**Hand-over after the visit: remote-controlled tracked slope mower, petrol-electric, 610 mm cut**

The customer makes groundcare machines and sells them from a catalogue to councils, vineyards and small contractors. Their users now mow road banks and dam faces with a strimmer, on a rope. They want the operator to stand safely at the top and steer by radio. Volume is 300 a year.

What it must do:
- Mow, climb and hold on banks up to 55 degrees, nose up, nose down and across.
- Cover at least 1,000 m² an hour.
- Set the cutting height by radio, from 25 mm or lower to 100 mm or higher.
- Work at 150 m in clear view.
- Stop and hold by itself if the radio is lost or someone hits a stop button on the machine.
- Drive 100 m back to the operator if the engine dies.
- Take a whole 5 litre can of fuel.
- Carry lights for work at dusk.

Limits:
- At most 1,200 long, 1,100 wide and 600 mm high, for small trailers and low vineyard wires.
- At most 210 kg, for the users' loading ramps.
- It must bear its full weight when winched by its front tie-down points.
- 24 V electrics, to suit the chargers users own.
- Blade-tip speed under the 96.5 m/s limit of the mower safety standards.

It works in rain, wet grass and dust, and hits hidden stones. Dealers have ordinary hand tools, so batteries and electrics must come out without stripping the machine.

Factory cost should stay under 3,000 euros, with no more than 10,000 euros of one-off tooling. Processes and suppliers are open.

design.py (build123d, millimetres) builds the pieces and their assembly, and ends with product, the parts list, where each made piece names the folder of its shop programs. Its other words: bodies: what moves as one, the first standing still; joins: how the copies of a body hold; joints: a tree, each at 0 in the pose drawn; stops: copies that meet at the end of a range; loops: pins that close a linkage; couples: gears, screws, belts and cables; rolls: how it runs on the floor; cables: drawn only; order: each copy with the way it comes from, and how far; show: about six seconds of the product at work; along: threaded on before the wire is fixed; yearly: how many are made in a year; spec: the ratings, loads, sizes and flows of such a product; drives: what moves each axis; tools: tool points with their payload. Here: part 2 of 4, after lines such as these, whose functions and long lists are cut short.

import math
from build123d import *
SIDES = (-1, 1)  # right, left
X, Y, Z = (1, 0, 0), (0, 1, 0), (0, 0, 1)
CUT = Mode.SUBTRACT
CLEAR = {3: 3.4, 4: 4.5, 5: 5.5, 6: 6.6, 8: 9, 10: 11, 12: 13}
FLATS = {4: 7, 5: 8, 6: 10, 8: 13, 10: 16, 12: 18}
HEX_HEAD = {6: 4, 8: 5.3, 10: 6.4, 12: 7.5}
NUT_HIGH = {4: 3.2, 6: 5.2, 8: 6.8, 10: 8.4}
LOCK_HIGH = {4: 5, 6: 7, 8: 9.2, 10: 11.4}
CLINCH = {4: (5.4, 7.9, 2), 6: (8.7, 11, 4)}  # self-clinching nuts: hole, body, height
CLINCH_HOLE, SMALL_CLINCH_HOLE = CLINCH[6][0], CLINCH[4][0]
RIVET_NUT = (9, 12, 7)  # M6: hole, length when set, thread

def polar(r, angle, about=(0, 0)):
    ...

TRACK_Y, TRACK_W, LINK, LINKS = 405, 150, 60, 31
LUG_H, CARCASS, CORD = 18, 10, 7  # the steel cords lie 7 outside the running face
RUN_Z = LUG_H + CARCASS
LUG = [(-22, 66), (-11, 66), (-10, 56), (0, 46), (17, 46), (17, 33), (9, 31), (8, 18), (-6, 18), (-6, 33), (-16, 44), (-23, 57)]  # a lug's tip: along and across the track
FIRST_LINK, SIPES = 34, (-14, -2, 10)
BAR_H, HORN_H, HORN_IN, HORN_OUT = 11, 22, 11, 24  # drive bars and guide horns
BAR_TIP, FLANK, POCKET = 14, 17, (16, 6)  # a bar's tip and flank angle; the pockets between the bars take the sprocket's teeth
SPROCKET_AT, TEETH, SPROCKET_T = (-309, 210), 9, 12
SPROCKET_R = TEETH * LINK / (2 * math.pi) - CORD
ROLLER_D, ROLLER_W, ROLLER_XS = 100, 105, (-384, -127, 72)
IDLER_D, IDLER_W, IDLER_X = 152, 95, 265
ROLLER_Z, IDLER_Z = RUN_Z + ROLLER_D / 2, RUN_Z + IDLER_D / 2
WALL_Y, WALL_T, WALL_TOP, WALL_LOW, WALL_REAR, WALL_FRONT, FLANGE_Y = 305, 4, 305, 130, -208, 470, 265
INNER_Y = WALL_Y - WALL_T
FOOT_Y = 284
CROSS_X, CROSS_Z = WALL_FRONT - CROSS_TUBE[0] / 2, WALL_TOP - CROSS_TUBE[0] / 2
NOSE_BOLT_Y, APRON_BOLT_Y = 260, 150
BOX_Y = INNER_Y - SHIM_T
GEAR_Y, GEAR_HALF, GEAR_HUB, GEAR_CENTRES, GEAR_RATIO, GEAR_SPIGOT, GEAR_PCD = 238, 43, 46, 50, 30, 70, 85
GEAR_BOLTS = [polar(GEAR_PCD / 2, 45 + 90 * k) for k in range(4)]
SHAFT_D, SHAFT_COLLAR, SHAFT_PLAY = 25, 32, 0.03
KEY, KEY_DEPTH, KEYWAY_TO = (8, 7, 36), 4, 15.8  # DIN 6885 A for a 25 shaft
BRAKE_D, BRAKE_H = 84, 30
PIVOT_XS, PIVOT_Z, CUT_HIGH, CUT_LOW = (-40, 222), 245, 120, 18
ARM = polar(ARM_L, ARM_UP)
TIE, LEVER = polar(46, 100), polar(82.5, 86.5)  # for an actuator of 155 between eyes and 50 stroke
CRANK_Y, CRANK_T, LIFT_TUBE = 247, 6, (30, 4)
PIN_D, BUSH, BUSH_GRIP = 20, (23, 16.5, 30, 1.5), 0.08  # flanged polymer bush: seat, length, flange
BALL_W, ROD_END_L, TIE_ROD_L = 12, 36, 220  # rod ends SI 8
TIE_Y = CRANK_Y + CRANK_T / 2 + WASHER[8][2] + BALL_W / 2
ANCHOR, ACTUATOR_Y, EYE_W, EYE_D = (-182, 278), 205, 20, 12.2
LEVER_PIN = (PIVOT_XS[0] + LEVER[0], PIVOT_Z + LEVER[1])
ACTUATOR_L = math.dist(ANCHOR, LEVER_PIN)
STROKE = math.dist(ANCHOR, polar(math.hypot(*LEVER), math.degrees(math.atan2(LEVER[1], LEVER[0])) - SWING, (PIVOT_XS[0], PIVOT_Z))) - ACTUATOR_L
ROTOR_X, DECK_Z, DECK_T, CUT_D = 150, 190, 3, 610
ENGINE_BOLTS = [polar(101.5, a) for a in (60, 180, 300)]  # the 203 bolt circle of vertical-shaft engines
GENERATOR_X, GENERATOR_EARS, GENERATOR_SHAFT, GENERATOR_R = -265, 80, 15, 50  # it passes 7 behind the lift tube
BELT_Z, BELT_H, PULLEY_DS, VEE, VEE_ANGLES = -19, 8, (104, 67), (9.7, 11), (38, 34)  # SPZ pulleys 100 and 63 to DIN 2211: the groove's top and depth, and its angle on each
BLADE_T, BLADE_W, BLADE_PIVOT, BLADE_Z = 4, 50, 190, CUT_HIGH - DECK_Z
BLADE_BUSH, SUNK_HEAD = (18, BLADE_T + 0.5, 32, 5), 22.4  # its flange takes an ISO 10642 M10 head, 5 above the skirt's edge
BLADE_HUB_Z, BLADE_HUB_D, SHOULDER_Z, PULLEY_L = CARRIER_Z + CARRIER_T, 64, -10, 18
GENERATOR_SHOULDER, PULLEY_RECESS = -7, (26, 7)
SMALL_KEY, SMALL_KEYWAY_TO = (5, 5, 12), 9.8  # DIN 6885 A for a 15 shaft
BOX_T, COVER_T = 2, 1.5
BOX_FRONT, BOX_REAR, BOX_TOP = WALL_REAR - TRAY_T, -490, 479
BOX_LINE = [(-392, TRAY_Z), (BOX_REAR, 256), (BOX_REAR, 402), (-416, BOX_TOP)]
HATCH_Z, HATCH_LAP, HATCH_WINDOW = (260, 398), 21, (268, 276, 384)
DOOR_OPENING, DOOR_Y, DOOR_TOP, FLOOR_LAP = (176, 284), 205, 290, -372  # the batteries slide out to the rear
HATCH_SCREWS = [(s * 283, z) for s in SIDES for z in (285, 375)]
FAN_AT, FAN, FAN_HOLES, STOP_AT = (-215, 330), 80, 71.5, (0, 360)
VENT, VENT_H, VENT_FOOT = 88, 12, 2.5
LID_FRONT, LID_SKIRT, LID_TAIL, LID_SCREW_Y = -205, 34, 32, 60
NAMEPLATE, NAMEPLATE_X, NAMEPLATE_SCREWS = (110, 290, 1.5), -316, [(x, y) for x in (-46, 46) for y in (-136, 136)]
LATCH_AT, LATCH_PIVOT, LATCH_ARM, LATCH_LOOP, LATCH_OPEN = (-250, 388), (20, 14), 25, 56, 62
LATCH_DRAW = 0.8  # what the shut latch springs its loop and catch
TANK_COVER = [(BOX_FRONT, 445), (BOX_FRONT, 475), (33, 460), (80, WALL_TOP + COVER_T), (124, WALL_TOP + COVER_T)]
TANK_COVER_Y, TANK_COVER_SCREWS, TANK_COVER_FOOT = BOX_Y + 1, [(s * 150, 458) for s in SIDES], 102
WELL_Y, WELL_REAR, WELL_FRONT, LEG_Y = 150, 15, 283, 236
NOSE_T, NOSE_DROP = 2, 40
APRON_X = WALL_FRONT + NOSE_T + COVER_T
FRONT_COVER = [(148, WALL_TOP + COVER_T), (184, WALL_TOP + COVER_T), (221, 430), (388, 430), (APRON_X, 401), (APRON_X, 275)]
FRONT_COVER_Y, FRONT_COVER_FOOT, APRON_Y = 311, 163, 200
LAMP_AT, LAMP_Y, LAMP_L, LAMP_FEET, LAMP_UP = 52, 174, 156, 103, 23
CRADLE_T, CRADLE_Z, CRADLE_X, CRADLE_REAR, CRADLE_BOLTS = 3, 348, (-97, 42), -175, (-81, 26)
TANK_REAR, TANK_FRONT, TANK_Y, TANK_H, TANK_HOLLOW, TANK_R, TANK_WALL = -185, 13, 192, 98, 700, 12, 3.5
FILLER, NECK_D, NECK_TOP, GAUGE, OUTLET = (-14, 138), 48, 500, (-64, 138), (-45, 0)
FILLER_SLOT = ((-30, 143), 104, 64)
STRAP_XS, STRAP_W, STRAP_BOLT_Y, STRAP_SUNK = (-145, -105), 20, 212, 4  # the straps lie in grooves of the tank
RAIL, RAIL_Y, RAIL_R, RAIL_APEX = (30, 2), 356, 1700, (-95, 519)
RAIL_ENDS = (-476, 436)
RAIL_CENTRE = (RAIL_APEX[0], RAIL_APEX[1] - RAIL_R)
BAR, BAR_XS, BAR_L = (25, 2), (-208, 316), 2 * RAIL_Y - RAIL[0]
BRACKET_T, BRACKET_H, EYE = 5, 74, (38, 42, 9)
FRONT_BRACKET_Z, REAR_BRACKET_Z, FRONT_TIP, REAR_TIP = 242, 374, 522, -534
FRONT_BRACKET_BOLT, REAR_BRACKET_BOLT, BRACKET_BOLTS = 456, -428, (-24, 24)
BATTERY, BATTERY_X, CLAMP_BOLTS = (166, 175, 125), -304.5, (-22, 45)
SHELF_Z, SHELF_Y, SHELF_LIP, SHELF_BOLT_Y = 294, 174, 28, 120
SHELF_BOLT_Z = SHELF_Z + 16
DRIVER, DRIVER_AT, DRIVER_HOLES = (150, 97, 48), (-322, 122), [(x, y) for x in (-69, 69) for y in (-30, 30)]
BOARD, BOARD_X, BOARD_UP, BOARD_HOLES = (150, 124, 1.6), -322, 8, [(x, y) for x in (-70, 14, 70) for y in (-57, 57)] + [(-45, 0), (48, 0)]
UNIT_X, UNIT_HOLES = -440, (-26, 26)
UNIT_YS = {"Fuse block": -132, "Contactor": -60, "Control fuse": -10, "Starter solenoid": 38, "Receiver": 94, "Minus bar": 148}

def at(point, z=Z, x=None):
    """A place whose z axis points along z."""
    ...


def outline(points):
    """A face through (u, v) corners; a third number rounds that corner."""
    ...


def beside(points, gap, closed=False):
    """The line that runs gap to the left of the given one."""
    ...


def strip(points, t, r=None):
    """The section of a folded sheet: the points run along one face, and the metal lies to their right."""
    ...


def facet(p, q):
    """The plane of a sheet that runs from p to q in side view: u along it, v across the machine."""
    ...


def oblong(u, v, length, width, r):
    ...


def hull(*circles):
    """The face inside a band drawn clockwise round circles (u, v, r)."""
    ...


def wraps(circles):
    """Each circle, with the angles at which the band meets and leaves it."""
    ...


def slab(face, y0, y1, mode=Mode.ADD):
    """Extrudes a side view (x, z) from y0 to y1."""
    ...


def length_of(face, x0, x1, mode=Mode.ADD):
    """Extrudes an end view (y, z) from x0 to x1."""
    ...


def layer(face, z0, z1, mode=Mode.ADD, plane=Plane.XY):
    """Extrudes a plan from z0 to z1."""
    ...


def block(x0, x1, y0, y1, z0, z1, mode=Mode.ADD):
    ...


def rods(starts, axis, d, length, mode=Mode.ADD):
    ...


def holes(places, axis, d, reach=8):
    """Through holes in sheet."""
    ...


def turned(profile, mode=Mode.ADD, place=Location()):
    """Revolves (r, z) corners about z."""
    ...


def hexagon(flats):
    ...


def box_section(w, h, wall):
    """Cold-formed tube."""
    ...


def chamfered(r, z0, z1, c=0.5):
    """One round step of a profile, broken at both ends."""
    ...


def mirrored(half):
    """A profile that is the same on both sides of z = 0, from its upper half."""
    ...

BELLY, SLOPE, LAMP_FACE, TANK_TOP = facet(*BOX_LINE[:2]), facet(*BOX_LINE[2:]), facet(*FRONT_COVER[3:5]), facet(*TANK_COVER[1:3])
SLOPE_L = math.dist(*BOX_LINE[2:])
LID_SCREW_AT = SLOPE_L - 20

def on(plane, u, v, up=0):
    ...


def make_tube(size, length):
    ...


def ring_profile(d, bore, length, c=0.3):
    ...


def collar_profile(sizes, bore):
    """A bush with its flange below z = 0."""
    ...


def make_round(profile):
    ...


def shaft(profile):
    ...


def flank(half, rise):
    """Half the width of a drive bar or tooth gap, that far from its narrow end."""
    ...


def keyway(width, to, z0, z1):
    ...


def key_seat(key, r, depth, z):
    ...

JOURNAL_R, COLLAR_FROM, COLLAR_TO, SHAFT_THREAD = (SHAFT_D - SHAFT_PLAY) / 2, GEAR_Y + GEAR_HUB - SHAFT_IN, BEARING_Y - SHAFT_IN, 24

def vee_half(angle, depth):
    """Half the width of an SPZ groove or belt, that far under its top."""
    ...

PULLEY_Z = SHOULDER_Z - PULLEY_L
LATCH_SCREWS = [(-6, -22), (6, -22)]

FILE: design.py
FAN_CORNERS = [(a * FAN_HOLES / 2, b * FAN_HOLES / 2) for a in SIDES for b in SIDES]
VENT_SCREWS = [(side * FAN_AT[0] + u, FAN_AT[1] + v) for side in (1, -1) for u, v in FAN_CORNERS]  # the fan's four first
LAP_Y = BOX_Y + 2 * COVER_T


def make_hatch():
    face = BOX_REAR - COVER_T
    with BuildPart() as hatch:
        layer(strip([(face + HATCH_LAP, -LAP_Y), (face, -LAP_Y), (face, LAP_Y), (face + HATCH_LAP, LAP_Y)], COVER_T), *HATCH_Z)
        holes([(face, y, z) for y, z in HATCH_SCREWS + [(s * SHELF_BOLT_Y, SHELF_BOLT_Z) for s in SIDES]], X, CLEAR[6])
        length_of(oblong(0, HATCH_Z[0], 2 * DOOR_OPENING[0] - 4, 2 * (DOOR_OPENING[1] - HATCH_Z[0]), 4), face - 1, face + 3, CUT)  # the batteries' way
        holes([(face, y, z) for y, z in VENT_SCREWS], X, CLEAR[4])
        holes([(face, *STOP_AT)], X, 22.5)
        for s in SIDES:  # the fan on the right blows filtered air in, so that it leaves by every gap and on the left
            for k in range(-3, 4):
                length_of(oblong(s * FAN_AT[0], FAN_AT[1] + 10 * k, 2 * math.sqrt(38 ** 2 - (10 * k) ** 2) // 1, 6, 3), face - 1, face + 3, CUT)
    return hatch.part


def make_lid():
    top, crease = BOX_TOP + COVER_T, BOX_LINE[3]
    tail = SLOPE.from_local_coords((SLOPE_L - LID_TAIL, 0, 0))
    with BuildPart() as lid:
        slab(strip(beside([(tail.X, tail.Z), crease, (LID_FRONT, BOX_TOP)], COVER_T), COVER_T), 2 - BOX_Y, BOX_Y - 2)
        length_of(strip([(-LAP_Y, top - LID_SKIRT), (-LAP_Y, top), (LAP_Y, top), (LAP_Y, top - LID_SKIRT)], COVER_T), crease[0] + 5, LID_FRONT)
        holes([on(SLOPE, LID_SCREW_AT, s * LID_SCREW_Y) for s in SIDES], tuple(SLOPE.z_dir), CLEAR[6])
        holes([(NAMEPLATE_X + x, y, top) for x, y in NAMEPLATE_SCREWS], Z, CLEAR[4])
    return lid.part


def make_nameplate():
    with BuildPart() as plate:
        layer(oblong(0, 0, *NAMEPLATE[:2], 6), 0, NAMEPLATE[2])
        holes([(x, y, 0) for x, y in NAMEPLATE_SCREWS], Z, CLEAR[4])
    return plate.part


UNIT_SCREWS = [(DRIVER_AT[0] + x, s * DRIVER_AT[1] + y, SHELF_Z) for s in SIDES for x, y in DRIVER_HOLES] + [(UNIT_X + x, y, SHELF_Z) for y in UNIT_YS.values() for x in UNIT_HOLES]


def make_shelf():
    rear, front, lip = BOX_REAR + BOX_T, BOX_FRONT - 2 * BOX_T, SHELF_Z + SHELF_LIP
    with BuildPart() as shelf:
        slab(strip([(rear, lip), (rear, SHELF_Z), (front, SHELF_Z), (front, lip)], BOX_T), -SHELF_Y, SHELF_Y)
        holes([(x, s * SHELF_BOLT_Y, SHELF_BOLT_Z) for x in (rear, front) for s in SIDES], X, CLINCH_HOLE, 4)
        holes(UNIT_SCREWS, Z, SMALL_CLINCH_HOLE)
        holes([(BOARD_X + x, y, SHELF_Z) for x, y in BOARD_HOLES], Z, 4.2)
    return shelf.part


def make_battery_clamp():  # lies on both batteries; its lips hold them against the front rail
    rear = -BATTERY[1] / 2 - BOX_T - 0.3
    with BuildPart() as clamp:
        slab(strip([(rear, -18), (rear, BOX_T), (CLAMP_BOLTS[1] + 20, BOX_T)], BOX_T), -105, 105)
        layer(oblong(rear, 0, 2 * (CLAMP_BOLTS[0] - 20 - rear), 104, 8), -20, BOX_T, CUT)  # for the inner posts
        holes([(x, 0, 0) for x in CLAMP_BOLTS], Z, CLINCH_HOLE)
    return clamp.part


def make_control_board():
    with BuildPart() as board:
        block(-BOARD[0] / 2, BOARD[0] / 2, -BOARD[1] / 2, BOARD[1] / 2, 0, BOARD[2])
        holes([(x, y, 0) for x, y in BOARD_HOLES], Z, 3.2)
    return board.part


# ---------------------------------------------------------------- covers and tank

def segment(start, apex, half):
    """The face between a chord at u = start and an arc through (apex, 0)."""
    a, b = (start, -half), (start, half)
    return Face(Wire([Edge.make_three_point_arc(a, (apex, 0), b), Edge.make_line(b, a)]))


def make_tank_cover():
    _, rear, crease, heel, toe = TANK_COVER
    leg, run, drop = facet(crease, heel), math.dist(rear, crease), math.dist(crease, heel)
    (sx, sy), length, width = FILLER_SLOT
    with BuildPart() as cover:
        slab(strip(TANK_COVER, COVER_T), -TANK_COVER_Y, TANK_COVER_Y)
        layer(segment(run - 4, run - crease[0] + WELL_REAR, WELL_Y), -3, 1, CUT, TANK_TOP)
        layer(oblong(run + 100 - 4, 0, 200, 2 * WELL_Y, 0), -200, 5, CUT, TANK_TOP)
        layer(outline([(6, -WELL_Y), (60, -WELL_Y - 14, 80), (drop - 6, -LEG_Y), (drop + 5, -LEG_Y), (drop + 5, LEG_Y), (drop - 6, LEG_Y), (60, WELL_Y + 14, 80), (6, WELL_Y)]), -3, 1, CUT, leg)
        block(heel[0] - 4, toe[0] + 1, -LEG_Y, LEG_Y, WALL_TOP - 1, WALL_TOP + 5, CUT)
        fillet(cover.edges().filter_by(Axis.Z).group_by(Axis.X)[-1], 6)
        layer(oblong(sx - rear[0], sy, length, width, width / 2), -3, 1, CUT, TANK_TOP)
        holes([(TANK_COVER_FOOT, s * FOOT_Y, WALL_TOP) for s in SIDES], Z, CLEAR[6])
        holes([(BOX_FRONT, y, z) for y, z in TANK_COVER_SCREWS], X, CLINCH_HOLE)
    return cover.part


LAMP_BOLTS = [s * LAMP_Y + v * LAMP_FEET for s in SIDES for v in SIDES]
LAMP_LEAD_AT, GROMMET_D, ROCKER = LAMP_AT - 10, 10, (19.2, 12.9)  # the standard cut-out of a small rocker switch


def make_front_cover():
    toe, heel, crease, brow, nose, _ = FRONT_COVER
    leg, rise, run, wide = facet(heel, crease), math.dist(heel, crease), math.dist(brow, nose), FRONT_COVER_Y
    with BuildPart() as cover:
        slab(strip(FRONT_COVER, COVER_T), -wide, wide)
        block(toe[0] - 1, crease[0] + 5, -WELL_Y, WELL_Y, WALL_TOP - 1, crease[1] + 1, CUT)
        layer(segment(crease[0] + 5, WELL_FRONT, WELL_Y - 10), crease[1] - 3, crease[1] + 1, CUT)
        layer(outline([(-5, -LEG_Y), (8, -LEG_Y), (rise - 8, -WELL_Y), (rise - 8, WELL_Y), (8, LEG_Y), (-5, LEG_Y)]), -3, 1, CUT, leg)
        block(toe[0] - 1, heel[0] + 4, -LEG_Y, LEG_Y, WALL_TOP - 1, WALL_TOP + 6, CUT)
        fillet(cover.edges().filter_by(Axis.Z).group_by(Axis.X)[0], 13)
        for s in SIDES:
            layer(outline([(run - 5, s * APRON_Y), (run + 60, s * APRON_Y), (run + 60, s * (wide + 5)), (run - 20, s * (wide + 5)), (run - 20, s * wide), (run - 5, s * wide, 8)]), -140, 2, CUT, LAMP_FACE)
        holes([(FRONT_COVER_FOOT, s * FOOT_Y, WALL_TOP) for s in SIDES], Z, CLEAR[6])
        holes([(APRON_X, s * APRON_BOLT_Y, CROSS_Z) for s in SIDES], X, CLEAR[6])
        holes([on(LAMP_FACE, LAMP_AT, y) for y in LAMP_BOLTS], tuple(LAMP_FACE.z_dir), CLEAR[6])
        holes([on(LAMP_FACE, LAMP_LEAD_AT, s * LAMP_Y) for s in SIDES], tuple(LAMP_FACE.z_dir), GROMMET_D)  # the lamps' leads
        layer(oblong(LAMP_AT, 0, ROCKER[1], ROCKER[0], 0), -3, 1, CUT, LAMP_FACE)
    return cover.part


def make_nose_rail():
    top, front = WALL_TOP + NOSE_T, WALL_FRONT + NOSE_T
    with BuildPart() as rail:
        slab(strip([(WALL_FRONT - 31, top), (front, top), (front, top - NOSE_DROP)], NOSE_T), -WALL_Y, WALL_Y)
        holes([(CROSS_X, s * NOSE_BOLT_Y, top) for s in SIDES], Z, CLEAR[6])
        holes([(CROSS_X - 6, s * (WALL_Y - 12), top) for s in SIDES], Z, CLEAR[4])
        holes([(front, s * APRON_BOLT_Y, CROSS_Z) for s in SIDES], X, CLEAR[6])
    return rail.part


STRAP_BOLTS = [(x, s * STRAP_BOLT_Y, CRADLE_Z) for x in STRAP_XS for s in SIDES]


def make_cradle():
    foot = WALL_TOP + CRADLE_T
    half = [(258, CRADLE_Z), (268, foot), (INNER_Y, foot)]
    with BuildPart() as cradle:
        length_of(strip([(-y, z) for y, z in half[::-1]] + half, CRADLE_T), CRADLE_REAR, CRADLE_X[1])
        for s in SIDES:
            layer(outline([(CRADLE_REAR - 1, s * 232), (CRADLE_X[0], s * 232, 8), (CRADLE_X[0], s * WALL_Y), (CRADLE_REAR - 1, s * WALL_Y)]), WALL_TOP - 1, CRADLE_Z + 1, CUT)
        layer(segment(CRADLE_X[1], 2, 175), CRADLE_Z - 4, CRADLE_Z + 1, CUT)
        layer(oblong(-82, 0, 136, 220, 20), CRADLE_Z - 4, CRADLE_Z + 1, CUT)  # air for the generator and way for the outlet
        holes([(x, s * FOOT_Y, WALL_TOP) for x in CRADLE_BOLTS for s in SIDES], Z, CLEAR[8])
        holes(STRAP_BOLTS, Z, CLINCH_HOLE)
    return cradle.part


def tank_body(inset):
    """The tank's outside, or with an inset of one wall the room in it."""
    half, front, rear, r = TANK_Y - inset, TANK_FRONT - inset, TANK_REAR + inset, TANK_R - inset
    with BuildPart() as body:
        with BuildSketch(Plane.XY.offset(CRADLE_Z + inset)) as plan:
            with Locations((rear, 0)):
                Rectangle(300, 2 * half, align=(Align.MIN, Align.CENTER))
            with Locations((TANK_FRONT + TANK_HOLLOW, 0)):
                Circle(TANK_HOLLOW + TANK_FRONT - front, mode=CUT)
            fillet(plan.vertices(), r + 18)
        extrude(amount=TANK_H - 2 * inset)
        fillet(body.edges().group_by(Axis.Z)[0] + body.edges().group_by(Axis.Z)[-1], r)
        floor, foot = CRADLE_Z + TANK_H - STRAP_SUNK - inset, STRAP_W / 2 + 2 + 0.4 * inset
        for x in STRAP_XS:
            slab(outline([(x - foot - 10, floor + 10), (x - foot, floor, 3 + inset), (x + foot, floor, 3 + inset), (x + foot + 10, floor + 10)]), -TANK_Y, TANK_Y, CUT)
    return body.part


FILLER_D, GAUGE_D, OUTLET_D, TAP_IN = 44, 16, 12, 16
TANK_TOP_Z = CRADLE_Z + TANK_H


def make_tank():
    with BuildPart() as tank:
        add(tank_body(0))
        add(tank_body(TANK_WALL), mode=CUT)
        holes([(*FILLER, TANK_TOP_Z)], Z, FILLER_D)
        holes([(*GAUGE, TANK_TOP_Z)], Z, GAUGE_D)
        holes([(*OUTLET, CRADLE_Z)], Z, OUTLET_D)
    return tank.part


def make_tank_strap():
    foot, top = CRADLE_Z + COVER_T, TANK_TOP_Z - STRAP_SUNK + COVER_T
    half = [(TANK_Y + COVER_T + 0.5, top, 3 * COVER_T), (TANK_Y + COVER_T + 0.5, foot), (STRAP_BOLT_Y + 12, foot)]
    with BuildPart() as strap:
        length_of(strip([(-p[0], *p[1:]) for p in half[::-1]] + half, COVER_T), -STRAP_W / 2, STRAP_W / 2)
        holes([(0, s * STRAP_BOLT_Y, foot) for s in SIDES], Z, CLEAR[6])
    return strap.part


# ---------------------------------------------------------------- guard frame

def arch(x, depth=0):
    """The point of the rail at x, that far under its top face."""
    return x, RAIL_CENTRE[1] + math.sqrt((RAIL_R - depth) ** 2 - (x - RAIL_CENTRE[0]) ** 2)


def mitre(end):
    """The outer and inner corner of the joint between the rail and a post."""
    return arch(end), arch(end - math.copysign(RAIL[0], end), RAIL[0])


def beyond_mitre(end, way):
    """The side view of what lies below (way 1) or above (way -1) a mitre."""
    outer, inner = (Vector(*p) for p in mitre(end))
    along = (outer - inner).normalized()
    off = along.cross(Vector(Z)) * (math.copysign(80, end) * way)
    a, b = outer + along * 40, inner - along * 40
    return outline([tuple(p)[:2] for p in (a, b, b + off, a + off)])


RAIL_STOCK = [math.degrees(math.asin((x + math.copysign(6, x) - RAIL_CENTRE[0]) / RAIL_R)) for x in RAIL_ENDS]  # as rolled, degrees from the crown


def make_guard_rail():
    middle = polar(RAIL_R - RAIL[0] / 2, 90 - RAIL_STOCK[0], RAIL_CENTRE)
    heading = polar(1, -RAIL_STOCK[0])
    with BuildPart() as rail:
        revolve(Plane((middle[0], 0, middle[1]), Y, (heading[0], 0, heading[1])) * box_section(RAIL[0], *RAIL), Axis((RAIL_CENTRE[0], 0, RAIL_CENTRE[1]), Y), RAIL_STOCK[1] - RAIL_STOCK[0])
        for end in RAIL_ENDS:
            slab(beyond_mitre(end, 1), -RAIL[0], RAIL[0], CUT)
    return rail.part


POST_FEET = (REAR_BRACKET_Z + BRACKET_H / 2, FRONT_BRACKET_Z - BRACKET_H / 2)
POST_XS = [x - math.copysign(RAIL[0] / 2, x) for x in RAIL_ENDS]


def make_post(k):
    with BuildPart() as post:
        layer(Pos(POST_XS[k], 0) * box_section(RAIL[0], *RAIL), POST_FEET[k], arch(RAIL_ENDS[k])[1])
        slab(beyond_mitre(RAIL_ENDS[k], -1), -RAIL[0], RAIL[0], CUT)
    return post.part


def make_rear_post():
    return make_post(0)


def make_front_post():
    return make_post(1)


def make_cross_bar():
    return make_tube(BAR, BAR_L)


def eye(tip, z0, z1):
    """The tie-down slot and round corners at a bracket's tip."""
    way = math.copysign(1, tip)
    layer(oblong(tip - way * 33, 0, *EYE), z0, z1, CUT)
    for s in SIDES:
        edge = s * BRACKET_H / 2
        layer(outline([(tip - way * 12, edge), (tip, edge, 8), (tip, edge - s * 12), (tip + way, edge - s * 12), (tip + way, edge + s), (tip - way * 12, edge + s)]), z0, z1, CUT)


RAIL_OUT = RAIL_Y + RAIL[0] / 2


def make_front_bracket():  # z points outward from the wall
    with BuildPart() as bracket:
        slab(strip([(FRONT_TIP, 0), (RAIL_ENDS[1], 0), (RAIL_ENDS[1], RAIL_OUT - WALL_Y - 6)], BRACKET_T), -BRACKET_H / 2, BRACKET_H / 2)
        eye(FRONT_TIP, -1, BRACKET_T + 1)
        holes([(FRONT_BRACKET_BOLT, v, 0) for v in BRACKET_BOLTS], Z, CLEAR[8])
    return bracket.part


def make_rear_bracket():  # z points outward from the box
    web, out = RAIL_ENDS[0] + RAIL[0], RAIL_OUT - BOX_Y
    with BuildPart() as bracket:
        slab(strip([(REAR_TIP, out), (web, out), (web, BRACKET_T), (REAR_BRACKET_BOLT + 14, BRACKET_T)], BRACKET_T), -BRACKET_H / 2, BRACKET_H / 2)
        eye(REAR_TIP, out - BRACKET_T - 1, out + 1)
        holes([(REAR_BRACKET_BOLT, v, 0) for v in BRACKET_BOLTS], Z, CLEAR[8])
    return bracket.part


# ---------------------------------------------------------------- standard parts

def hex_body(m, z0, z1):
    r = FLATS[m] / 2
    turned([(0, z0), (r, z0), (1.16 * r, z0 + 0.13 * r), (1.16 * r, z1 - 0.13 * r), (r, z1), (0, z1)])
    layer(hexagon(FLATS[m]), z0, z1, Mode.INTERSECT)


def shank(m, length):
    shaft([(m / 2 - 0.1 * min(m, 6), -length), (m / 2, 0.1 * min(m, 6) - length), (m / 2, 0)])


def make_hex_bolt(m, length):
    with BuildPart() as bolt:
        hex_body(m, 0, HEX_HEAD[m])
        shank(m, length)
    return bolt.part


def make_cap_screw(m, length):
    r = {4: 3.5, 6: 5, 8: 6.5, 12: 9}[m]
    with BuildPart() as screw:
        shaft([(r, 0), (r, 0.9 * m), (r - 0.1 * m, m)])
        layer(hexagon(round(0.8 * m)), 0.45 * m, m, CUT)
        shank(m, length)
    return screw.part


def make_button_screw(m, length):
    r, h = {3: (2.85, 1.65), 4: (3.8, 2.2), 6: (5.25, 3.3)}[m]
    with BuildPart() as screw:
        shaft([(r, 0), (r, 0.15 * h), (0.9 * r, 0.45 * h), (0.42 * r, h)])
        layer(hexagon(0.6 * m), 0.35 * h, h, CUT)
        shank(m, length)
    return screw.part


def make_sunk_screw(length):  # M10
    cone = (SUNK_HEAD - 10) / 2
    with BuildPart() as screw:
        shaft([(5, -cone), (SUNK_HEAD / 2, 0)])
        shank(10, length)
        layer(hexagon(6), -4.4, 0, CUT)
    return screw.part


def make_nut(m, lock=False):
    with BuildPart() as nut:
        hex_body(m, 0, NUT_HIGH[m])
        if lock:
            shaft([(0.47 * FLATS[m], NUT_HIGH[m]), (0.4 * FLATS[m], LOCK_HIGH[m])])
        holes([(0, 0, 0)], Z, m, 20)
    return nut.part


def make_washer(bore, d, t):
    return make_tube((d, (d - bore) / 2), t)


def make_thin_nut(bore, flats, high):
    with BuildPart() as nut:
        layer(hexagon(flats), 0, high)
        holes([(0, 0, 0)], Z, bore, 20)
    return nut.part


def make_clinch_nut(m):
    hole, body, high = CLINCH[m]
    return make_round(([(hole / 2, -0.9), (hole / 2, 0), (body / 2, 0), (body / 2, high)], [(m / 2, -0.9), (m / 2, high)]))


def make_rivet_nut():  # set flush; without the bulge that it throws behind the wall
    d, length, threaded = RIVET_NUT
    return make_round(([(d / 2, -length), (d / 2, 0)], [(3, -length), (3, threaded - length), (3.4, threaded - length), (3.4, 0)]))


def make_grommet():
    r = GROMMET_D / 2
    return make_round(([(r - 0.5, -4), (r + 0.6, -2.2), (r + 0.6, -COVER_T), (r, -COVER_T), (r, 0), (r + 2, 0), (r + 2, 1), (r + 1, 1.5)], [(2.2, -4), (2.2, 1.5)]))


def make_cable_clip():  # x along the cables
    with BuildPart() as clip:
        layer(oblong(0, 0, 19, 19, 2), 0, 2)
        length_of(oblong(0, 7, 17, 13, 5), -2.5, 2.5)
        length_of(oblong(0, 7, 14, 10, 3.5), -2.5, 2.5, CUT)
    return clip.part


def make_threaded_rod():
    with BuildPart() as piece:
        shank(8, TIE_ROD_L)
    return piece.part


def make_key(key):
    with BuildPart() as piece:
        length_of(oblong(0, 0, key[0], key[2], key[0] / 2), 0, key[1])
    return piece.part


def make_inner_ring(bearing):
    return make_round(ring_profile(bearing[1], bearing[0], bearing[3], 0.6))


def make_outer_ring(bearing):
    inner, outer, w = bearing[1] / 2 + 0.03, bearing[2] / 2, bearing[3]
    return make_round(([(outer - 3.5, 0.3), (outer - 3.5, 0), *chamfered(outer, 0, w, 0.6), (outer - 3.5, w), (outer - 3.5, w - 0.3)], [(inner, 0.3), (inner, w - 0.3)]))


def make_pivot_bush():
    return make_round(collar_profile((BUSH[0] + BUSH_GRIP, *BUSH[1:]), PIN_D))


def make_gland():
    with BuildPart() as gland:
        shaft([(8, -8), (8, 0), (7.6, 3.5), (7.6, 5.5), (10.6, 5.5), (10.6, 19), (10, 20), (7.6, 25)])
        layer(hexagon(19), 0, 3.5)
        holes([(0, 0, 0)], Z, 10.5, 30)
    return gland.part


def make_rod_end():  # x along the rod
    with BuildPart() as end:
        rods([(0, 0, -4.5)], Z, 24, 9)
        rods([(10, 0, 0)], X, 12.5, ROD_END_L - 10)
        length_of(hexagon(13), ROD_END_L - 6, ROD_END_L)
        Sphere(7.96, mode=CUT)
        rods([(ROD_END_L - 18, 0, 0)], X, 8, 18, CUT)
    return end.part


def make_rod_ball():
    with BuildPart() as ball:
        Sphere(7.93)
        block(-9, 9, -9, 9, -BALL_W / 2, BALL_W / 2, Mode.INTERSECT)
        holes([(0, 0, 0)], Z, 8.05)
    return ball.part


# ---------------------------------------------------------------- track and drives

WHEELS = [(*SPROCKET_AT, SPROCKET_R), (IDLER_X, IDLER_Z, IDLER_D / 2), (ROLLER_XS[0], ROLLER_Z, ROLLER_D / 2)]


def track_links(shift=0):
    """A plane at each link on the running face: x along the track, z outward."""
    turns, runs = wraps(WHEELS), []
    for (a, _, angle), (b, _, leave) in zip(turns, turns[1:] + turns[:1]):
        p, q = polar(a[2], angle, a), polar(b[2], angle, b)
        sweep_angle = (angle - leave) % 360
        runs += [(math.dist(p, q), p, angle, 0, None), (math.radians(sweep_angle) * (b[2] + CORD), b, angle, sweep_angle, b[2])]
    planes, total = [], sum(run[0] for run in runs)
    for k in range(LINKS):
        s = (FIRST_LINK + shift + k * total / LINKS) % total
        for length, start, angle, sweep_angle, r in runs:
            if s < length:
                break
            s -= length
        angle -= sweep_angle * s / length
        (x, z), (nx, nz) = polar(r, angle, start) if r else polar(s, angle - 90, start), polar(1, angle)
        planes.append(Plane((x, 0, z), (nz, 0, -nx), (nx, 0, nz)))
    return planes


def make_track():
    half, sunk, bar = TRACK_W / 2, CARCASS - 5, flank(BAR_TIP / 2, BAR_H + CORD)
    with BuildPart() as link:
        foot = [(u, half - 0.2 if v > LUG[0][1] else v) for u, v in beside(LUG, 3.8, True)]
        loft([Plane.XY.offset(sunk) * outline(foot), Plane.XY.offset(RUN_Z) * outline(LUG)], ruled=True)
        for u in SIPES:
            block(u - 0.6, u + 0.6, 0, half, RUN_Z - 0.8, RUN_Z, CUT)
        slab(outline([(-bar, CORD), (-BAR_TIP / 2, -BAR_H), (BAR_TIP / 2, -BAR_H), (bar, CORD)]), 0, HORN_IN + 1)
        loft([Plane.XY.offset(z) * oblong(0, (HORN_IN + HORN_OUT) / 2, length, width, 0) for z, length, width in ((2, 24, HORN_OUT - HORN_IN), (-HORN_H, 10, 8))], ruled=True)
        slab(outline([(-13, CARCASS - 2), (-10, CARCASS + 9), (14, CARCASS + 9), (17, CARCASS - 2)]), 0, 13)
        for u in (-16, -10, -4):
            block(u - 0.8, u + 0.8, ROLLER_W / 2 + 2, half - 0.5, -1, 3)
        mirror(about=Plane.XZ)
    with BuildPart() as cross:
        layer(outline([polar(r, 90 * k + a) for k in range(4) for r, a in ((4, 0), (12, 38), (12, 52))]), CARCASS + 3, CARCASS + 6.5)
    with BuildPart() as track:
        slab(hull(*[(x, z, r + CARCASS) for x, z, r in WHEELS]), -half, half)
        slab(hull(*[(x, z, r + CARCASS + 5) for x, z, r in WHEELS]), -12, 12)
        slab(hull(*WHEELS), -half, half, CUT)
        slab(hull(*[(x, z, r + POCKET[1]) for x, z, r in WHEELS]), -POCKET[0] / 2, POCKET[0] / 2, CUT)
        blocks = [plane * solid for plane in track_links() for solid in link.solids()] + [plane * cross.solid() for plane in track_links(LINK / 2 + 2)]
        add([b.split(Plane.XY) if b.bounding_box().min.Z < -0.01 else b for b in blocks])  # the ground flattens the lugs that roll onto it
    return track.part


WORM_R, MOTOR_Z, MOTOR_TOP = 12, 80, 228


def make_reducer():  # about the wheel's axis
    worm = -GEAR_CENTRES
    with BuildPart() as case:
        slab(oblong(-12, 0, 144, 120, 14), -34, 34)
        for z in (-48, -24, 0, 24, 48):
            block(-84, -56, -38, 38, z - 2, z + 2)
        rods([(0, -GEAR_HALF, 0)], Y, 102, 2 * GEAR_HALF)
        rods([(0, -GEAR_HALF - 2.5, 0)], Y, GEAR_SPIGOT, 2 * GEAR_HALF + 5)
        turned([(0, 55), (28, 55), (32, 70), (55, 70), (55, MOTOR_Z), (0, MOTOR_Z)], place=Location((worm, 0, 0)))
        holes([(0, 0, 0)], Y, 40.06, 60)
        holes([(0, 0, 0)], Y, 84, 16.1)
        rods([(worm, 0, -52)], Z, 15.06, 140, CUT)
        rods([(worm, 0, -26.1)], Z, 32, 52.2, CUT)
        for s in SIDES:
            rods([(u, s * GEAR_HALF, v) for u, v in GEAR_BOLTS], (0, -s, 0), 8, 15, CUT)
    return case.part

def make_worm_wheel():  # on its hollow shaft
    with BuildPart() as wheel:
        turned(mirrored([(GEAR_CENTRES - WORM_R - 0.5, 12), (26, 12), (26, 16), (20, 16), (20, GEAR_HUB)]) + [(SHAFT_D / 2, GEAR_HUB), (SHAFT_D / 2, -GEAR_HUB)])
        keyway(KEY[0], KEYWAY_TO, -GEAR_HUB, GEAR_HUB)
    return wheel.part


def make_track_motor():
    with BuildPart() as motor:
        shaft([(55, MOTOR_Z), (55, MOTOR_Z + 10), (50, MOTOR_Z + 10), (50, MOTOR_TOP - 24), (53, MOTOR_TOP - 24), (53, MOTOR_TOP - 6), (47, MOTOR_TOP)])
        with Locations((0, 0, MOTOR_Z + 10)), PolarLocations(50, 18):
            Box(6, 3, MOTOR_TOP - MOTOR_Z - 34, align=(Align.CENTER, Align.CENTER, Align.MIN))
        rods([(50, 0, MOTOR_TOP - 14)], X, 16, 14)
        rods([(0, 0, MOTOR_Z)], Z, 15.06, MOTOR_TOP - MOTOR_Z, CUT)
        rods([(0, 0, MOTOR_Z + 14)], Z, 61, 106, CUT)
    return motor.part


def make_motor_brake():  # springs clamp the rotor's disc unless the coil is fed; the lever frees it for towing
    top = MOTOR_TOP + BRAKE_H
    with BuildPart() as brake:
        shaft(chamfered(BRAKE_D / 2, MOTOR_TOP, top, 2))
        rods([(0, 0, MOTOR_TOP)], Z, 17, BRAKE_H - 6, CUT)
        rods([(0, 0, MOTOR_TOP + 3)], Z, 64, 7, CUT)
        layer(oblong(30, 0, 70, 14, 5), top, top + 4)
    return brake.part


def make_motor_rotor():  # with the worm and the brake's disc
    with BuildPart() as rotor:
        shaft([(7.5, -50), (7.5, -26), (WORM_R, -26), (WORM_R, 26), (7.5, 26), (7.5, MOTOR_Z + 18), (30, MOTOR_Z + 18), (30, MOTOR_Z + 116), (7.5, MOTOR_Z + 116),
               (7.5, MOTOR_TOP + 3.5), (30, MOTOR_TOP + 3.5), (30, MOTOR_TOP + 9.5)])
    return rotor.part


RAM_FROM, RAM_NUT, BARREL_END = 56, 14, 130


def make_actuator():  # x from the anchor pin toward the rod, z along the pin
    with BuildPart() as case:
        layer(hull((0, 0, 10), (24, 0, 10)), -EYE_W / 2, EYE_W / 2)
        length_of(oblong(0, -19, 40, 78, 17), 22, 50)
        length_of(oblong(0, 0, 30, 30, 8), 50, BARREL_END)
        rods([(50, 0, -38)], X, 38, 75)
        holes([(0, 0, 0)], Z, EYE_D, EYE_W)
        rods([(RAM_FROM, 0, 0)], X, 25.06, STROKE + RAM_NUT, CUT)
        rods([(RAM_FROM, 0, 0)], X, EYE_W + 0.06, BARREL_END, CUT)
    return case.part


def make_actuator_rod():
    with BuildPart() as ram:
        rods([(RAM_FROM, 0, 0)], X, 25, RAM_NUT)
        rods([(RAM_FROM, 0, 0)], X, EYE_W, ACTUATOR_L + 11 - RAM_FROM)
        holes([(ACTUATOR_L, 0, 0)], Z, EYE_D, EYE_W)
    return ram.part


# ---------------------------------------------------------------- engine and generator, about their shafts on the deck

CASE_TOP, SHROUD_TOP, RECOIL_TOP, RECOIL_R, CRANK_END = 150, 212, 263, 76, -57
STARTER_AT, STARTER_FOOT, DIPSTICK_AT, HANDLE_AT = (15, -128), 126, (-52, -126), (-18, 142)
RECOIL_TURN, RECOIL_FEET = -3, 101
RECOIL_STUDS = [polar(RECOIL_FEET, RECOIL_TURN + 120 * k) for k in range(3)]
STARTER_EAR = polar(42, 228, STARTER_AT)
PUMP_AT, PUMP_BARB = (-20, 112, 105), 38
FLYWHEEL_BRAKE = (83, 134, 18, 30)  # radius of its shoe, 1 off the flywheel; front end, half width and height


def make_engine():
    with BuildPart() as engine:
        shaft([(25, -8), (25, 0), (92, 0), (100, 40), (104, 40), (104, 52), (96, 52), (90, CASE_TOP)])
        rods([(x, y, 0) for x, y in ENGINE_BOLTS], Z, 26, 40)
        length_of(oblong(0, 95, 76, 76, 30), 60, 215)
        extrude([Plane.YZ.offset(x) * oblong(0, 95, 112, 104, 12) for x in range(108, 212, 10)], 3, dir=X)
        length_of(oblong(0, 95, 104, 96, 12), 215, 240)
        length_of(oblong(0, 95, 80, 78, 18), 240, 266)
        rods([(*STARTER_AT, 92)], Z, 70, STARTER_FOOT - 92)  # the starter's bracket, with its band, ear and screw
        rods([(*STARTER_AT, STARTER_FOOT - 8)], Z, 76, 8)
        rods([(*STARTER_EAR, 92)], Z, 14, STARTER_FOOT - 92)
        rods([(*STARTER_EAR, STARTER_FOOT)], Z, 9, 6)
        rods([(PUMP_AT[0], 80, PUMP_AT[2])], Y, 36, PUMP_AT[1] - 92)  # the fuel pump's boss
        block(-22, 40, -125, -80, 60, 92)
        rods([(*DIPSTICK_AT, 40)], Z, 26, 50)
        block(-62, -40, -126, -70, 40, 60)
        rods([(170, 50, 70)], Y, 36, 80)  # carburettor
        rods([(170, 112, 32)], Z, 40, 64)
        rods([(190, -50, 90)], (0, -1, 0), 30, 22)
        rods([(0, 0, -8)], Z, 30.06, CASE_TOP + 8, CUT)
        rods([(0, 0, 55.9)], Z, 130, 70.2, CUT)
        rods([(x, y, 0) for x, y in ENGINE_BOLTS], Z, 8, 24, CUT)
    return engine.part


def make_crankshaft():  # with its flywheel fan
    with BuildPart() as crank:
        shaft([(JOURNAL_R, CRANK_END), (JOURNAL_R, SHOULDER_Z), (15, SHOULDER_Z), (15, 56), (55, 56), (55, 76), (15, 76), (15, 106), (55, 106), (55, 126), (15, 126),
               (15, CASE_TOP + 8), (82, CASE_TOP + 8), (82, CASE_TOP + 34), (28, CASE_TOP + 34), (28, SHROUD_TOP + 25)])
        for k in range(12):
            layer(Rot(Z=30 * k) * oblong(62, 0, 36, 2.5, 0), CASE_TOP + 34, SHROUD_TOP - 6)
        rods([(0, 0, CRANK_END)], Z, 10, 32, CUT)
        key_seat(KEY, SHAFT_D / 2, KEY_DEPTH, CRANK_END + 24)
    return crank.part


def make_engine_shroud():
    plan = [(-112, -106), (95, -106), (245, -68), (245, 68), (95, 106), (-112, 106)]
    radii = (88, 120, 30, 30, 120, 88)
    with BuildPart() as shroud:
        loft([Plane.XY.offset(z) * outline([(*p, r - gap) for p, r in zip(beside(plan, gap, True), radii)]) for z, gap in ((CASE_TOP, 0), (SHROUD_TOP - 9, 1), (SHROUD_TOP, 6))], ruled=True)
        slab(outline([(108, SHROUD_TOP + 1), (250, SHROUD_TOP + 1), (250, SHROUD_TOP - 42), (215, SHROUD_TOP - 18, 60)]), -120, 120, CUT)
        for s in SIDES:
            layer(outline([(112, s * 44), (235, s * 24), (235, s * 30), (112, s * 50)]), SHROUD_TOP - 22, SHROUD_TOP + 1, CUT)
        rods([(0, 0, CASE_TOP)], Z, 176, SHROUD_TOP - CASE_TOP, CUT)
        _, front, half, high = FLYWHEEL_BRAKE
        block(80, front + 2, -half - 2, half + 2, CASE_TOP, CASE_TOP + high + 2, CUT)
    return shroud.part


def make_flywheel_brake():  # its spring presses the shoe on the flywheel's rim unless the magnet is fed; drawn open
    r, front, half, high = FLYWHEEL_BRAKE
    with BuildPart() as brake:
        block(80, front, -half, half, CASE_TOP, CASE_TOP + high)
        rods([(0, 0, CASE_TOP)], Z, 2 * r, high, CUT)
    return brake.part


def make_recoil_starter():
    base, top, feet = SHROUD_TOP, RECOIL_TOP, [polar(RECOIL_FEET, RECOIL_TURN + 60 * k) for k in range(6)]
    with BuildPart() as recoil:
        turned([(89, base), (103, base), (103, base + 5), (98, base + 6), (RECOIL_R + 2, top - 6), (RECOIL_R + 1, top, 4), (36, top), (35, top + 1.5), (32, top + 1.5), (31, top), (0, top),
                (0, top - 3), (RECOIL_R - 2, top - 3), (RECOIL_R - 1, top - 7), (95, base + 4), (89, base + 4)])
        rods([(x, y, base) for x, y in feet], Z, 16, 7)
        rods([(x, y, base + 7) for x, y in feet], Z, 14, 18, CUT)
        holes([(x, y, base) for x, y in feet[1::2]], Z, CLEAR[6])
        with BuildPart(mode=Mode.PRIVATE) as column:
            for z in (10, 19, 28, 37):
                revolve(Plane.XZ * oblong(88, base + z + 3, 34, 6.5, 0), Axis.Z, 9)
        add([Rot(Z=RECOIL_TURN + 60 * group + 10.5 * k + 9.75) * solid for group in range(6) for k in range(4) for solid in column.solids()], mode=CUT)
        with BuildSketch(Plane.XY.offset(top - 4)) as slots:
            with Locations((0, 0), *[(0, s * (11 + 7 * k)) for s in SIDES for k in range(6)]):
                Rectangle(70, 4.5, align=(Align.MIN, Align.CENTER))
            Circle(67, mode=Mode.INTERSECT)
            Circle(39, mode=CUT)
            Polygon((5, 0), polar(150, -60, (5, 0)), polar(150, 60, (5, 0)), align=None, mode=Mode.INTERSECT)
        extrude([Rot(Z=RECOIL_TURN + 120 * k) * f for k in range(3) for f in slots.sketch.faces()], 6, dir=Z, mode=CUT)
        extrude(Plane((-30, 80, base + 18), (0.98, -0.19, 0), (0.19, 0.98, 0.25)) * oblong(0, 0, 20, 20, 5), 56)
        layer(oblong(*HANDLE_AT, 24, 20, 8), base + 12, base + 84)
        fillet(recoil.edges().group_by(Axis.Z)[-1], 4)
        rods([(x, y, base + 7) for x, y in RECOIL_STUDS], Z, 6, 9)
    return recoil.part


def make_starter_motor():
    with BuildPart() as starter:
        turned([(0, STARTER_FOOT), (35, STARTER_FOOT), (35, 166, 14), (12, 184), (0, 184)], place=Location(STARTER_AT))
        rods([(STARTER_AT[0], STARTER_AT[1] - 34, STARTER_FOOT + 8)], (0, -1, 0), 6, 12)
        block(-40, 70, -106, -60, CASE_TOP, SHROUD_TOP, CUT)
    return starter.part


def make_dipstick():
    with BuildPart() as stick:
        shaft([(10, 90), (10, 160), (19, 160), (19, 178), (16, 181)])
        rods([(*polar(19, 22.5 * k), 161) for k in range(16)], Z, 4, 16)
        layer(hull((0, 0, 11), (13, -10, 6)), 122, 128)  # the tube's lug and its screw
        rods([(13, -10, 128)], Z, 9, 6)
        layer(Pos(13, -10) * hexagon(4), 131, 134, CUT)
    return stick.part


def make_fuel_pump():  # its diaphragm is worked by the crankcase's pulse, through the boss
    with BuildPart() as pump:
        rods([(0, -12, 0)], Y, 52, 24)
        rods([(-PUMP_BARB, 0, 0)], X, 7, 2 * PUMP_BARB)
    return pump.part


def make_air_filter():
    with BuildPart() as box:
        layer(outline([(85, 108, 12), (232, 76, 12), (232, 182, 34), (85, 182, 34)]), 96, 188)
        fillet(box.edges().group_by(Axis.Z)[-1], 10)
        rods([(160, 138, 188)], Z, 34, 12)
    return box.part


def make_muffler():
    with BuildPart() as muffler:
        slab(oblong(168, 92, 140, 100, 25), -150, -72)
        fillet(muffler.edges().group_by(Axis.Y)[0], 12)
        rods([(228, -112, 60)], X, 24, 28)  # blows out under the apron
        rods([(242, -112, 60)], X, 20, 14, CUT)
    return muffler.part


GENERATOR_H, GENERATOR_END = 120, PULLEY_Z + PULLEY_RECESS[1] + 1
PULLEY_KEY_Z = (GENERATOR_END + GENERATOR_SHOULDER) / 2


def make_generator():
    r = GENERATOR_R
    with BuildPart() as case:
        shaft([(16, -5), (16, 0), (r, 0), (r, 22), (r - 2, 22), (r - 2, 94), (r, 94), (r, GENERATOR_H - 10), (r - 8, GENERATOR_H)])
        layer(hull((0, -GENERATOR_EARS, 11), (0, GENERATOR_EARS, 11)), 0, 14)
        block(-10, 30, 38, 64, 84, 108)  # regulator and terminals
        rods([(0, 0, -5)], Z, 20.06, GENERATOR_H - 3, CUT)
        rods([(0, 0, 19.9)], Z, 69, 76.2, CUT)
        rods([(*polar(32, 30 * k), GENERATOR_H - 6) for k in range(12)], Z, 10, 6, CUT)
        holes([(0, s * GENERATOR_EARS, 7) for s in SIDES], Z, 8)
    return case.part


def make_generator_rotor():
    r = (GENERATOR_SHAFT - SHAFT_PLAY) / 2
    with BuildPart() as rotor:
        shaft([(r, GENERATOR_END), (r, GENERATOR_SHOULDER), (10, GENERATOR_SHOULDER), (10, 20), (34, 20), (34, 96), (10, 96), (10, GENERATOR_H - 10)])
        rods([(0, 0, GENERATOR_END)], Z, 8, 18, CUT)
        key_seat(SMALL_KEY, GENERATOR_SHAFT / 2, 3, PULLEY_KEY_Z)
    return rotor.part


def make_belt():
    path = hull((0, 0, PULLEY_DS[0] / 2), (GENERATOR_X, 0, PULLEY_DS[1] / 2)).outer_wire()
    low = vee_half(VEE_ANGLES[0], BELT_H)
    start, way = path.position_at(0), path.tangent_at(0)
    out = Vector(start.X, start.Y, 0) - Vector(0 if start.X > GENERATOR_X / 2 else GENERATOR_X, 0, 0)
    with BuildPart() as belt:
        sweep(Plane(start, out, way) * outline([(0, -VEE[0] / 2), (0, VEE[0] / 2), (-BELT_H, low), (-BELT_H, -low)]), path)
    return belt.part


# ---------------------------------------------------------------- fittings and electrics

def make_filler_neck():  # z = 0 at its rim
    foot, pilot = TANK_TOP_Z - NECK_TOP, FILLER_D / 2 - 0.2
    return make_round(([(pilot, foot - 3), (pilot, foot), (NECK_D / 2 + 5, foot), (NECK_D / 2 + 5, foot + 3), (NECK_D / 2, foot + 5), (NECK_D / 2, 0)], [(pilot - 2, foot - 3), (pilot - 2, 0)]))


def make_filler_cap():  # z = 0 at the neck's rim
    with BuildPart() as cap:
        turned([(NECK_D / 2, -20), (32, -20), (33, -18), (33, 8), (30, 12), (23, 12), (22, 5), (0, 5), (0, 0), (NECK_D / 2, 0)])
        for k in range(6):
            layer(Rot(Z=60 * k) * oblong(30, 0, 18, 8, 0), 5, 13, CUT)
            layer(Rot(Z=60 * k) * oblong(34, 0, 6, 8, 0), -21, 5, CUT)
    return cap.part


def make_cap_vent():
    with BuildPart() as vent:
        shaft([(4, 5), (4, 9), (8, 9), (8, 14), (6.5, 15)])
    return vent.part


def make_fuel_gauge():
    with BuildPart() as gauge:
        shaft([(3, -80), (3, -10), (GAUGE_D / 2 - 0.2, -10), (GAUGE_D / 2 - 0.2, 0), (16, 0), (16, 20), (13, 23)])
        for k in range(-2, 3):
            block(-17, 17, 6 * k - 1, 6 * k + 1, 18, 24, CUT)
    return gauge.part


def make_fuel_tap():  # a barb inside and one outside
    with BuildPart() as tap:
        shaft([(9, -20), (9, -3), (13, -3), (13, 0), (OUTLET_D / 2 - 0.2, 0), (OUTLET_D / 2 - 0.2, 8), (3.5, 8), (3.5, TAP_IN)])
        rods([(0, 0, -13)], Y, 8, 26)
        rods([(0, 0, -15)], Z, 5, TAP_IN + 15, CUT)
        rods([(0, 0, -13)], Y, 4.5, 27, CUT)
    return tap.part


def make_fuel_pickup():  # a weighted strainer on a limp hose: it slides to wherever the fuel runs
    with BuildPart() as pickup:
        shaft(chamfered(11, 0, 16, 3))
        rods([(0, 0, 8)], (0, -1, 0), 5, 19)
        rods([(0, 0, 8)], (0, -1, 0), 3, 19, CUT)
        holes([(0, 0, 8)], X, 3, 12)
    return pickup.part


LAMP_SCREW_UP, LAMP_BRACKET_T, LAMP_HALF = 18, 2.5, 15
LAMP_SCREW = tuple(LAMP_FACE.z_dir * LAMP_SCREW_UP - Vector(0, 0, LAMP_UP))


def make_lamp():
    def section(more):
        return outline([(20 + more, -LAMP_HALF - more, 3), (20 + more, LAMP_HALF + more, 3), (-8, LAMP_HALF + more, 25), (-24 - more, 5, 8), (-24 - more, -5, 8), (-8, -LAMP_HALF - more, 25)])
    half = LAMP_L / 2
    with BuildPart() as lamp:
        slab(section(0), 4 - half, half - 4)
        for z in (-LAMP_HALF, LAMP_HALF):
            block(10, 12, 4 - half, half - 4, z - 1.5, z + 1.5, CUT)
        block(16, 21, 6 - half, half - 6, -10, 10, CUT)
        add(make_lamp_lens(), mode=CUT)
        for s in SIDES:
            slab(section(1.5), min(s * half, s * (half - 4)), max(s * half, s * (half - 4)))
            rods([(x, s * half, z) for x, z in ((-15, 3), (13, 10))], (0, s, 0), 6, 1.5)
            rods([(LAMP_SCREW[0], s * half, LAMP_SCREW[2])], (0, -s, 0), 6, 12, CUT)
        rods([(19, y, z) for y in (-60, -20, 20, 60) for z in (-13, 13)], X, 3, 4)
    return lamp.part


def make_lamp_lens():
    with BuildPart() as lens:
        block(16, 19, 5 - LAMP_L / 2, LAMP_L / 2 - 5, -11, 11)
    return lens.part


def make_lamp_bracket():  # z up from the cover, y away from the lamp
    foot = LAMP_FEET - LAMP_L / 2
    with BuildPart() as bracket:
        length_of(strip([(LAMP_BRACKET_T, LAMP_SCREW_UP), (LAMP_BRACKET_T, LAMP_BRACKET_T), (foot, LAMP_BRACKET_T)], LAMP_BRACKET_T), -10, 10)
        rods([(0, 0, LAMP_SCREW_UP)], Y, 20, LAMP_BRACKET_T)
        rods([(0, foot, 0)], Z, 20, LAMP_BRACKET_T)
        holes([(0, 0, LAMP_SCREW_UP)], Y, CLEAR[6])
        holes([(0, foot, 0)], Z, CLEAR[6])
    return bracket.part


def make_rocker():
    with BuildPart() as rocker:
        block(-10.5, 10.5, -7.5, 7.5, 0, 2)
        block(-9.5, 9.5, -6.35, 6.35, -11, 0)
        block(-3.9, 3.9, -2.4, 2.4, -17, -11)
        slab(outline([(-8.3, 2), (8.3, 2), (8.3, 5), (0, 3), (-8.3, 3)]), -5, 5)
        slab(outline([(-10.1, -COVER_T - 0.1), (10.1, -COVER_T - 0.1), (9.5, -7), (-9.5, -7)]), -2, 2)
    return rocker.part


def make_latch_base():  # z outward, y up
    y, z = LATCH_PIVOT
    with BuildPart() as base:
        layer(oblong(0, -1, 26, 58, 3), 0, 1.5)
        for x in (-13, 11.5):
            length_of(outline([(-12, 1), (y + 6, 1), (y + 6, z + 5, 5), (y - 6, z + 5, 5)]), x, x + 1.5)
        rods([(-16, y, z)], X, 4, 32)
        holes([(u, v, 0) for u, v in LATCH_SCREWS], Z, CLEAR[4])
    return base.part


def make_latch_lever():  # about its pin
    with BuildPart() as lever:
        block(-15, 15, -52, -3, 6, 7.5)
        for x in (-15, 13.5):
            length_of(outline([(6, -5, 4), (6, 7.5, 4), (-52, 7.5), (-52, 2), (-LATCH_ARM - 4, -6, 5)]), x, x + 1.5)
        length_of(strip([(-64, 12), (-56, 7.5), (-50, 7.5)], 1.5), -11, 11)
        holes([(0, 0, 0)], X, 4.05, 20)
        holes([(0, -LATCH_ARM, -1)], X, 3.55, 20)
    return lever.part


def make_latch_loop():
    path = oblong(0, -LATCH_LOOP / 2, 42, LATCH_LOOP, 4).outer_wire()
    with BuildPart() as loop:
        sweep(Face(Wire.make_circle(1.75, Plane(path.position_at(0), z_dir=path.tangent_at(0)))), path)
    return loop.part


def make_latch_catch():
    hook = LATCH_PIVOT[0] - LATCH_ARM + LATCH_LOOP - 3.25 + LATCH_DRAW
    with BuildPart() as catch:
        length_of(strip([(hook + 32, 0), (hook, 0), (hook, 8), (hook + 7, 8)], 1.5), -10, 10)
    return catch.part


BATTERY_POSTS = [(x, BATTERY[1] / 2 - 24) for x in (-62, 62)]


def make_battery():
    with BuildPart() as battery:
        layer(oblong(0, 0, *BATTERY[:2], 5), 0, BATTERY[2])
        chamfer(battery.edges().group_by(Axis.Z)[-1], 2)
        for x, y in BATTERY_POSTS:
            block(x - 14, x + 14, y - 14, BATTERY[1], BATTERY[2] - 12, BATTERY[2], CUT)
        rods([(x, y, BATTERY[2] - 12) for x, y in BATTERY_POSTS], Z, 14, 12)
    return battery.part


def make_driver():
    length, width, high = DRIVER
    with BuildPart() as driver:
        layer(oblong(0, 0, length, width, 3), 0, 3)
        block(13 - length / 2, length / 2 - 13, -width / 2, width / 2, 3, high - 12)
        for k in range(-4, 5):
            block(-35, 35, 11 * k - 1.5, 11 * k + 1.5, high - 12, high)
        for s in SIDES:  # power and motor terminals, Hall and command plugs
            block(s * 42, s * 60, -42, 42, high - 12, high - 2)
        holes([(x, y, 0) for x, y in DRIVER_HOLES], Z, CLEAR[4])
    return driver.part


def footed():
    layer(oblong(0, 0, 64, 24, 5), 0, 3)
    holes([(x, 0, 0) for x in UNIT_HOLES], Z, CLEAR[4])


def make_contactor():
    with BuildPart() as unit:
        footed()
        layer(oblong(0, 0, 40, 50, 6), 3, 48)
        rods([(0, s * 14, 48) for s in SIDES], Z, 8, 12)
    return unit.part


def make_solenoid():
    with BuildPart() as unit:
        footed()
        rods([(0, 0, 3)], Z, 38, 32)
        layer(oblong(0, 0, 40, 46, 6), 35, 48)
        rods([(0, s * 14, 48) for s in SIDES], Z, 6, 14)
    return unit.part


def make_fuse_block():  # one inlet stud, and three fuses with a stud each
    with BuildPart() as unit:
        footed()
        layer(oblong(0, 0, 42, 76, 5), 3, 24)
        rods([(-11, -24, 24)] + [(11, y, 24) for y in (-24, 0, 24)], Z, 8, 12)
    return unit.part


def make_control_fuse():
    with BuildPart() as unit:
        footed()
        layer(oblong(0, 0, 42, 24, 5), 3, 24)
        rods([(s * 13, 0, 24) for s in SIDES], Z, 5, 10)
    return unit.part


def make_minus_bar():  # four studs, two lugs at most on each
    with BuildPart() as unit:
        footed()
        layer(oblong(0, 0, 42, 48, 5), 3, 24)
        rods([(a * 11, b * 13, 24) for a in SIDES for b in SIDES], Z, 8, 12)
    return unit.part


def make_receiver():
    with BuildPart() as unit:
        footed()
        layer(oblong(0, 0, 38, 52, 4), 3, 19)
    return unit.part


def make_fan():
    with BuildPart() as fan:
        layer(oblong(0, 0, FAN, FAN, 4), 0, 25)
        holes([(0, 0, 0)], Z, 76, 30)
        rods([(0, 0, 1)], Z, 34, 24)
        for k in range(4):
            layer(Rot(Z=90 * k) * oblong(27, 0, 26, 4, 0), 22, 25)
        for k in range(7):
            extrude(Rot(Z=360 / 7 * k) * Plane((15, 0, 11), (0, 0.7, 0.7), X) * oblong(0, 0, 18, 1.2, 0), 21)
        holes([(u, v, 0) for u, v in FAN_CORNERS], Z, CLEAR[4], 30)
    return fan.part


def make_vent_filter():  # x up, z outward; its louvres slope down and out over the mat
    with BuildPart() as vent:
        layer(oblong(0, 0, VENT, VENT, 6), 0, VENT_H)
        rods([(0, 0, 0)], Z, 78, 5, CUT)
        for x in range(-20, 29, 8):
            slab(outline([(x, 4), (x + 5, 4), (x - 3, VENT_H), (x - 8, VENT_H)]), -28, 28, CUT)
        rods([(u, v, VENT_FOOT) for u, v in FAN_CORNERS], Z, 9, VENT_H, CUT)
        holes([(u, v, 0) for u, v in FAN_CORNERS], Z, CLEAR[4])
    return vent.part


def panel_body(depth):
    shaft([(10, -depth), (10, -14), (11, -14), (11, 0), (15, 0), (15, 3)])


def make_stop_button():
    with BuildPart() as button:
        panel_body(42)
        turned([(0, 3), (11, 3), (11, 16), (20, 16), (20, 26, 6), (0, 29)])
    return button.part


def make_main_switch():
    with BuildPart() as switch:
        panel_body(34)
        shaft([(22, 1), (22, 6), (19, 9)])
        layer(oblong(0, 0, 12, 58, 5), 9, 20)
    return switch.part


def make_charge_socket():
    with BuildPart() as socket:
        panel_body(28)
        shaft([(13, 3), (13, 8)])
        rods([(*polar(5, 120 * k), -6) for k in range(3)], Z, 3, 14, CUT)
    return socket.part


def make_voltmeter():
    with BuildPart() as meter:
        panel_body(36)
        layer(oblong(0, 0, 30, 92, 3), 1, 14)
        rods([(0, s * 39, 14) for s in SIDES], Z, 7, 3)
    return meter.part


def make_antenna():
    with BuildPart() as antenna:
        shaft([(3, -10), (3, 0), (8, 0), (8, 11), (5, 14), (4.5, 28), (2.5, 30)])
    return antenna.part


# ---------------------------------------------------------------- places; of each pair the right one comes first

def across(x, y, z):
    return [Location((x, s * y, z)) for s in SIDES]


def on_deck(x, y, z, way=Z, x_dir=None):
    return at((ROTOR_X + x, y, DECK_Z + z), way, x_dir)


def lift(places, gap):
    return [place * Pos(0, 0, gap) for place in places]


def behind(places, gap):
    """For the nuts on bolts at these places, gap under their heads."""
    return [place * Pos(0, 0, -gap) * Rot(180, 0, 0) for place in places]


def on_axles(xs, z, half, way=1):
    """At both ends of each axle, track by track."""
    return [at((x, s * TRACK_Y + e * half, z), (0, e * way, 0)) for s in SIDES for x in xs for e in SIDES]


def on_facet(plane, u, v, up=0):
    return Location(plane) * Pos(u, v, up)


SX, SZ = SPROCKET_AT
SPROCKET_X_DIR = tuple(track_links()[-1].z_dir)
PIN_XS, PIN_Z = [x + ARM[0] for x in PIVOT_XS], PIVOT_Z + ARM[1]
TIE_XS, TIE_Z = [x + TIE[0] for x in PIVOT_XS], PIVOT_Z + TIE[1]
RAM_WAY = tuple(Vector(LEVER_PIN[0] - ANCHOR[0], 0, LEVER_PIN[1] - ANCHOR[1]).normalized())
CRANK_OUT = CRANK_Y + CRANK_T / 2
DECK = on_deck(0, 0, 0)
GENERATOR = on_deck(GENERATOR_X, 0, 0)
BLADES = [on_deck(0, 0, BLADE_Z) * Rot(0, 0, a) * Pos(BLADE_PIVOT, 0, 0) for a in (0, 180)]
ACTUATORS = [at((ANCHOR[0], s * ACTUATOR_Y, ANCHOR[1]), (0, s, 0), RAM_WAY) for s in SIDES]
ROD_ENDS = [at((x, s * TIE_Y, TIE_Z), Y, (way, 0, 0)) for x, way in zip(TIE_XS, (1, -1)) for s in SIDES]
LATCHES = [at((LATCH_AT[0], s * BOX_Y, LATCH_AT[1]), (0, s, 0), (-s, 0, 0)) for s in SIDES]
